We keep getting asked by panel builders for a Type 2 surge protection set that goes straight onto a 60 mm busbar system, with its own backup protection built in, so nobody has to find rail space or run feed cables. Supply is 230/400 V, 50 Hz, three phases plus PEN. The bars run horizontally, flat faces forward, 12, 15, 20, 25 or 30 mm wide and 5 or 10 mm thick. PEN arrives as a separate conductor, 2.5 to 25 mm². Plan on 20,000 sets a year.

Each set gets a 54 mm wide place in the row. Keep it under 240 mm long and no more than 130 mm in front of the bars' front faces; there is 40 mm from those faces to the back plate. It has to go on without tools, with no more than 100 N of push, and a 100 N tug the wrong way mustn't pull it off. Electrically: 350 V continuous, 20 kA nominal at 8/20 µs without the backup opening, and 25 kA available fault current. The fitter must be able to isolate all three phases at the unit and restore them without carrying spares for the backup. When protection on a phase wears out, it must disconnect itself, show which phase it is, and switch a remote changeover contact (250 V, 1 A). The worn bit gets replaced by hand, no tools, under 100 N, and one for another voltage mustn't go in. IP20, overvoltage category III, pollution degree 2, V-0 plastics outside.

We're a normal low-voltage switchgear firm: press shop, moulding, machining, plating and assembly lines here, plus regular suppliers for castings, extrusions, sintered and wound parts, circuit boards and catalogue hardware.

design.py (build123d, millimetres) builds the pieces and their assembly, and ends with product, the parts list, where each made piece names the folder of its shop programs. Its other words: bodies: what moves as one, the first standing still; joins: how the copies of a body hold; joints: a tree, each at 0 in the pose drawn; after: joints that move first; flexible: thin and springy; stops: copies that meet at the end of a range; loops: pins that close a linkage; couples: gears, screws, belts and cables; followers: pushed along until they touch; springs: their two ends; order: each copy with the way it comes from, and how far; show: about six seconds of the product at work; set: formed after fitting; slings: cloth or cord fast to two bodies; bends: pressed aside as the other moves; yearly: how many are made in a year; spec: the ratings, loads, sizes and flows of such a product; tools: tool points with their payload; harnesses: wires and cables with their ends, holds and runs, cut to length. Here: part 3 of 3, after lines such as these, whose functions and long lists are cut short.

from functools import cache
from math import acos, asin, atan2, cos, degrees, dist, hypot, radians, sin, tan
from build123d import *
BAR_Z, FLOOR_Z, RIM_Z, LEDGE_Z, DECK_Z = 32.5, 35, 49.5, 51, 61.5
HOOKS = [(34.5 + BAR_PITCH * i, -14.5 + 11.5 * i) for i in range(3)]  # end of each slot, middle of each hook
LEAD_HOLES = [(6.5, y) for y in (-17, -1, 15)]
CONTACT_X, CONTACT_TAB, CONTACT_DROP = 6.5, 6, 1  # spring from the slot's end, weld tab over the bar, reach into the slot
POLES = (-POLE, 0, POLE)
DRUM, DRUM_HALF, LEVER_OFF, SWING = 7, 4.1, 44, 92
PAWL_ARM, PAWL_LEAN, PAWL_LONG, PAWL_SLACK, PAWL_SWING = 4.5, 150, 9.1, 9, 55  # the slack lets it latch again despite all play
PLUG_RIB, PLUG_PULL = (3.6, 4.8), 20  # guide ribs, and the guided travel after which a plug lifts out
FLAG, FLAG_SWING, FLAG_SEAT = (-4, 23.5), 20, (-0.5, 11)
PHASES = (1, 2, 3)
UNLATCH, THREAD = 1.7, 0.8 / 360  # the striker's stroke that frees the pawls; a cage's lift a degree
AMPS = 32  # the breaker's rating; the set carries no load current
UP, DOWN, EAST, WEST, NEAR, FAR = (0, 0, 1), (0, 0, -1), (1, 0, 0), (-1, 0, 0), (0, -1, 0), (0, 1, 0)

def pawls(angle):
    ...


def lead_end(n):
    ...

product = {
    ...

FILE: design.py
    "harnesses": [
        *[{"name": f"Feed L{i}", "after": f"Bar contact-{i}",
           "ends": {"bar": {"on": f"Bar contact-{i}", "by": "weld", "at": (x - 9, y, BAR_Z + CONTACT_TAB), "out": WEST}, "breaker": lead_end(i) | {"after": f"Ferrule-{i}"}},
           "runs": [{"via": ["bar", (74, 130, 193)[i - 1], (18, 0.8 * hole[1], 40), (hole[0] + 1, hole[1], 50), (*hole, DECK_Z), (0, pole, 82), "breaker"]}],
           "wires": [[f"L{i}", "bar.1", "breaker.1", "AWG8 black flex", AMPS]]} for i, (x, y), hole, pole in zip(PHASES, HOOKS, LEAD_HOLES, POLES)],
        *[{"name": f"Link L{i}", "after": f"Ferrule-{i + 3}", "ends": {"breaker": lead_end(i + 3), "arrester": lead_end(i + 6) | {"after": "@wired base"}},
           "runs": [["breaker", (17.9, 17.4, 17.9)[i - 1], "arrester"]],
           "wires": [[f"T{i}", "breaker.1", "arrester.1", "AWG8 black flex", AMPS]]} for i in PHASES]],
    "show": [{"move": move, "seconds": seconds} for move, seconds in (
        ({"handle": SWING} | pawls(PAWL_SLACK), 1), ({"flag 1": FLAG_SWING}, 0.8), ({"striker 1": UNLATCH}, 0.2),
        ({"handle": SWING} | pawls(PAWL_SWING), 0.3), ({"striker 1": 0}, 0.2), ({"handle": 15} | pawls(15), 0.3), ({"handle": 0} | pawls(0), 0.3),
        ({"plug 1": PLUG_PULL}, 1), ({"flag 1": 0}, 0.3), ({"plug 1": 0}, 1), ({"handle": SWING} | pawls(PAWL_SLACK), 0.8))],
    "spec": {"volts": 400, "amps": AMPS, "hz": 50, "ka": 25, "watts_lost": 0.14, "ip": 20, "size": [217, 54, None],
             "mates": [["Rail-1", "DIN rail"], ["Rail-2", "DIN rail"], ["Pole shell-2", "DIN foot"], ["Base foot-1", "DIN foot"]],
             "swap": {"pull": UP, "grip": "Plug cap-1", "live": False, "tools": False}},
}
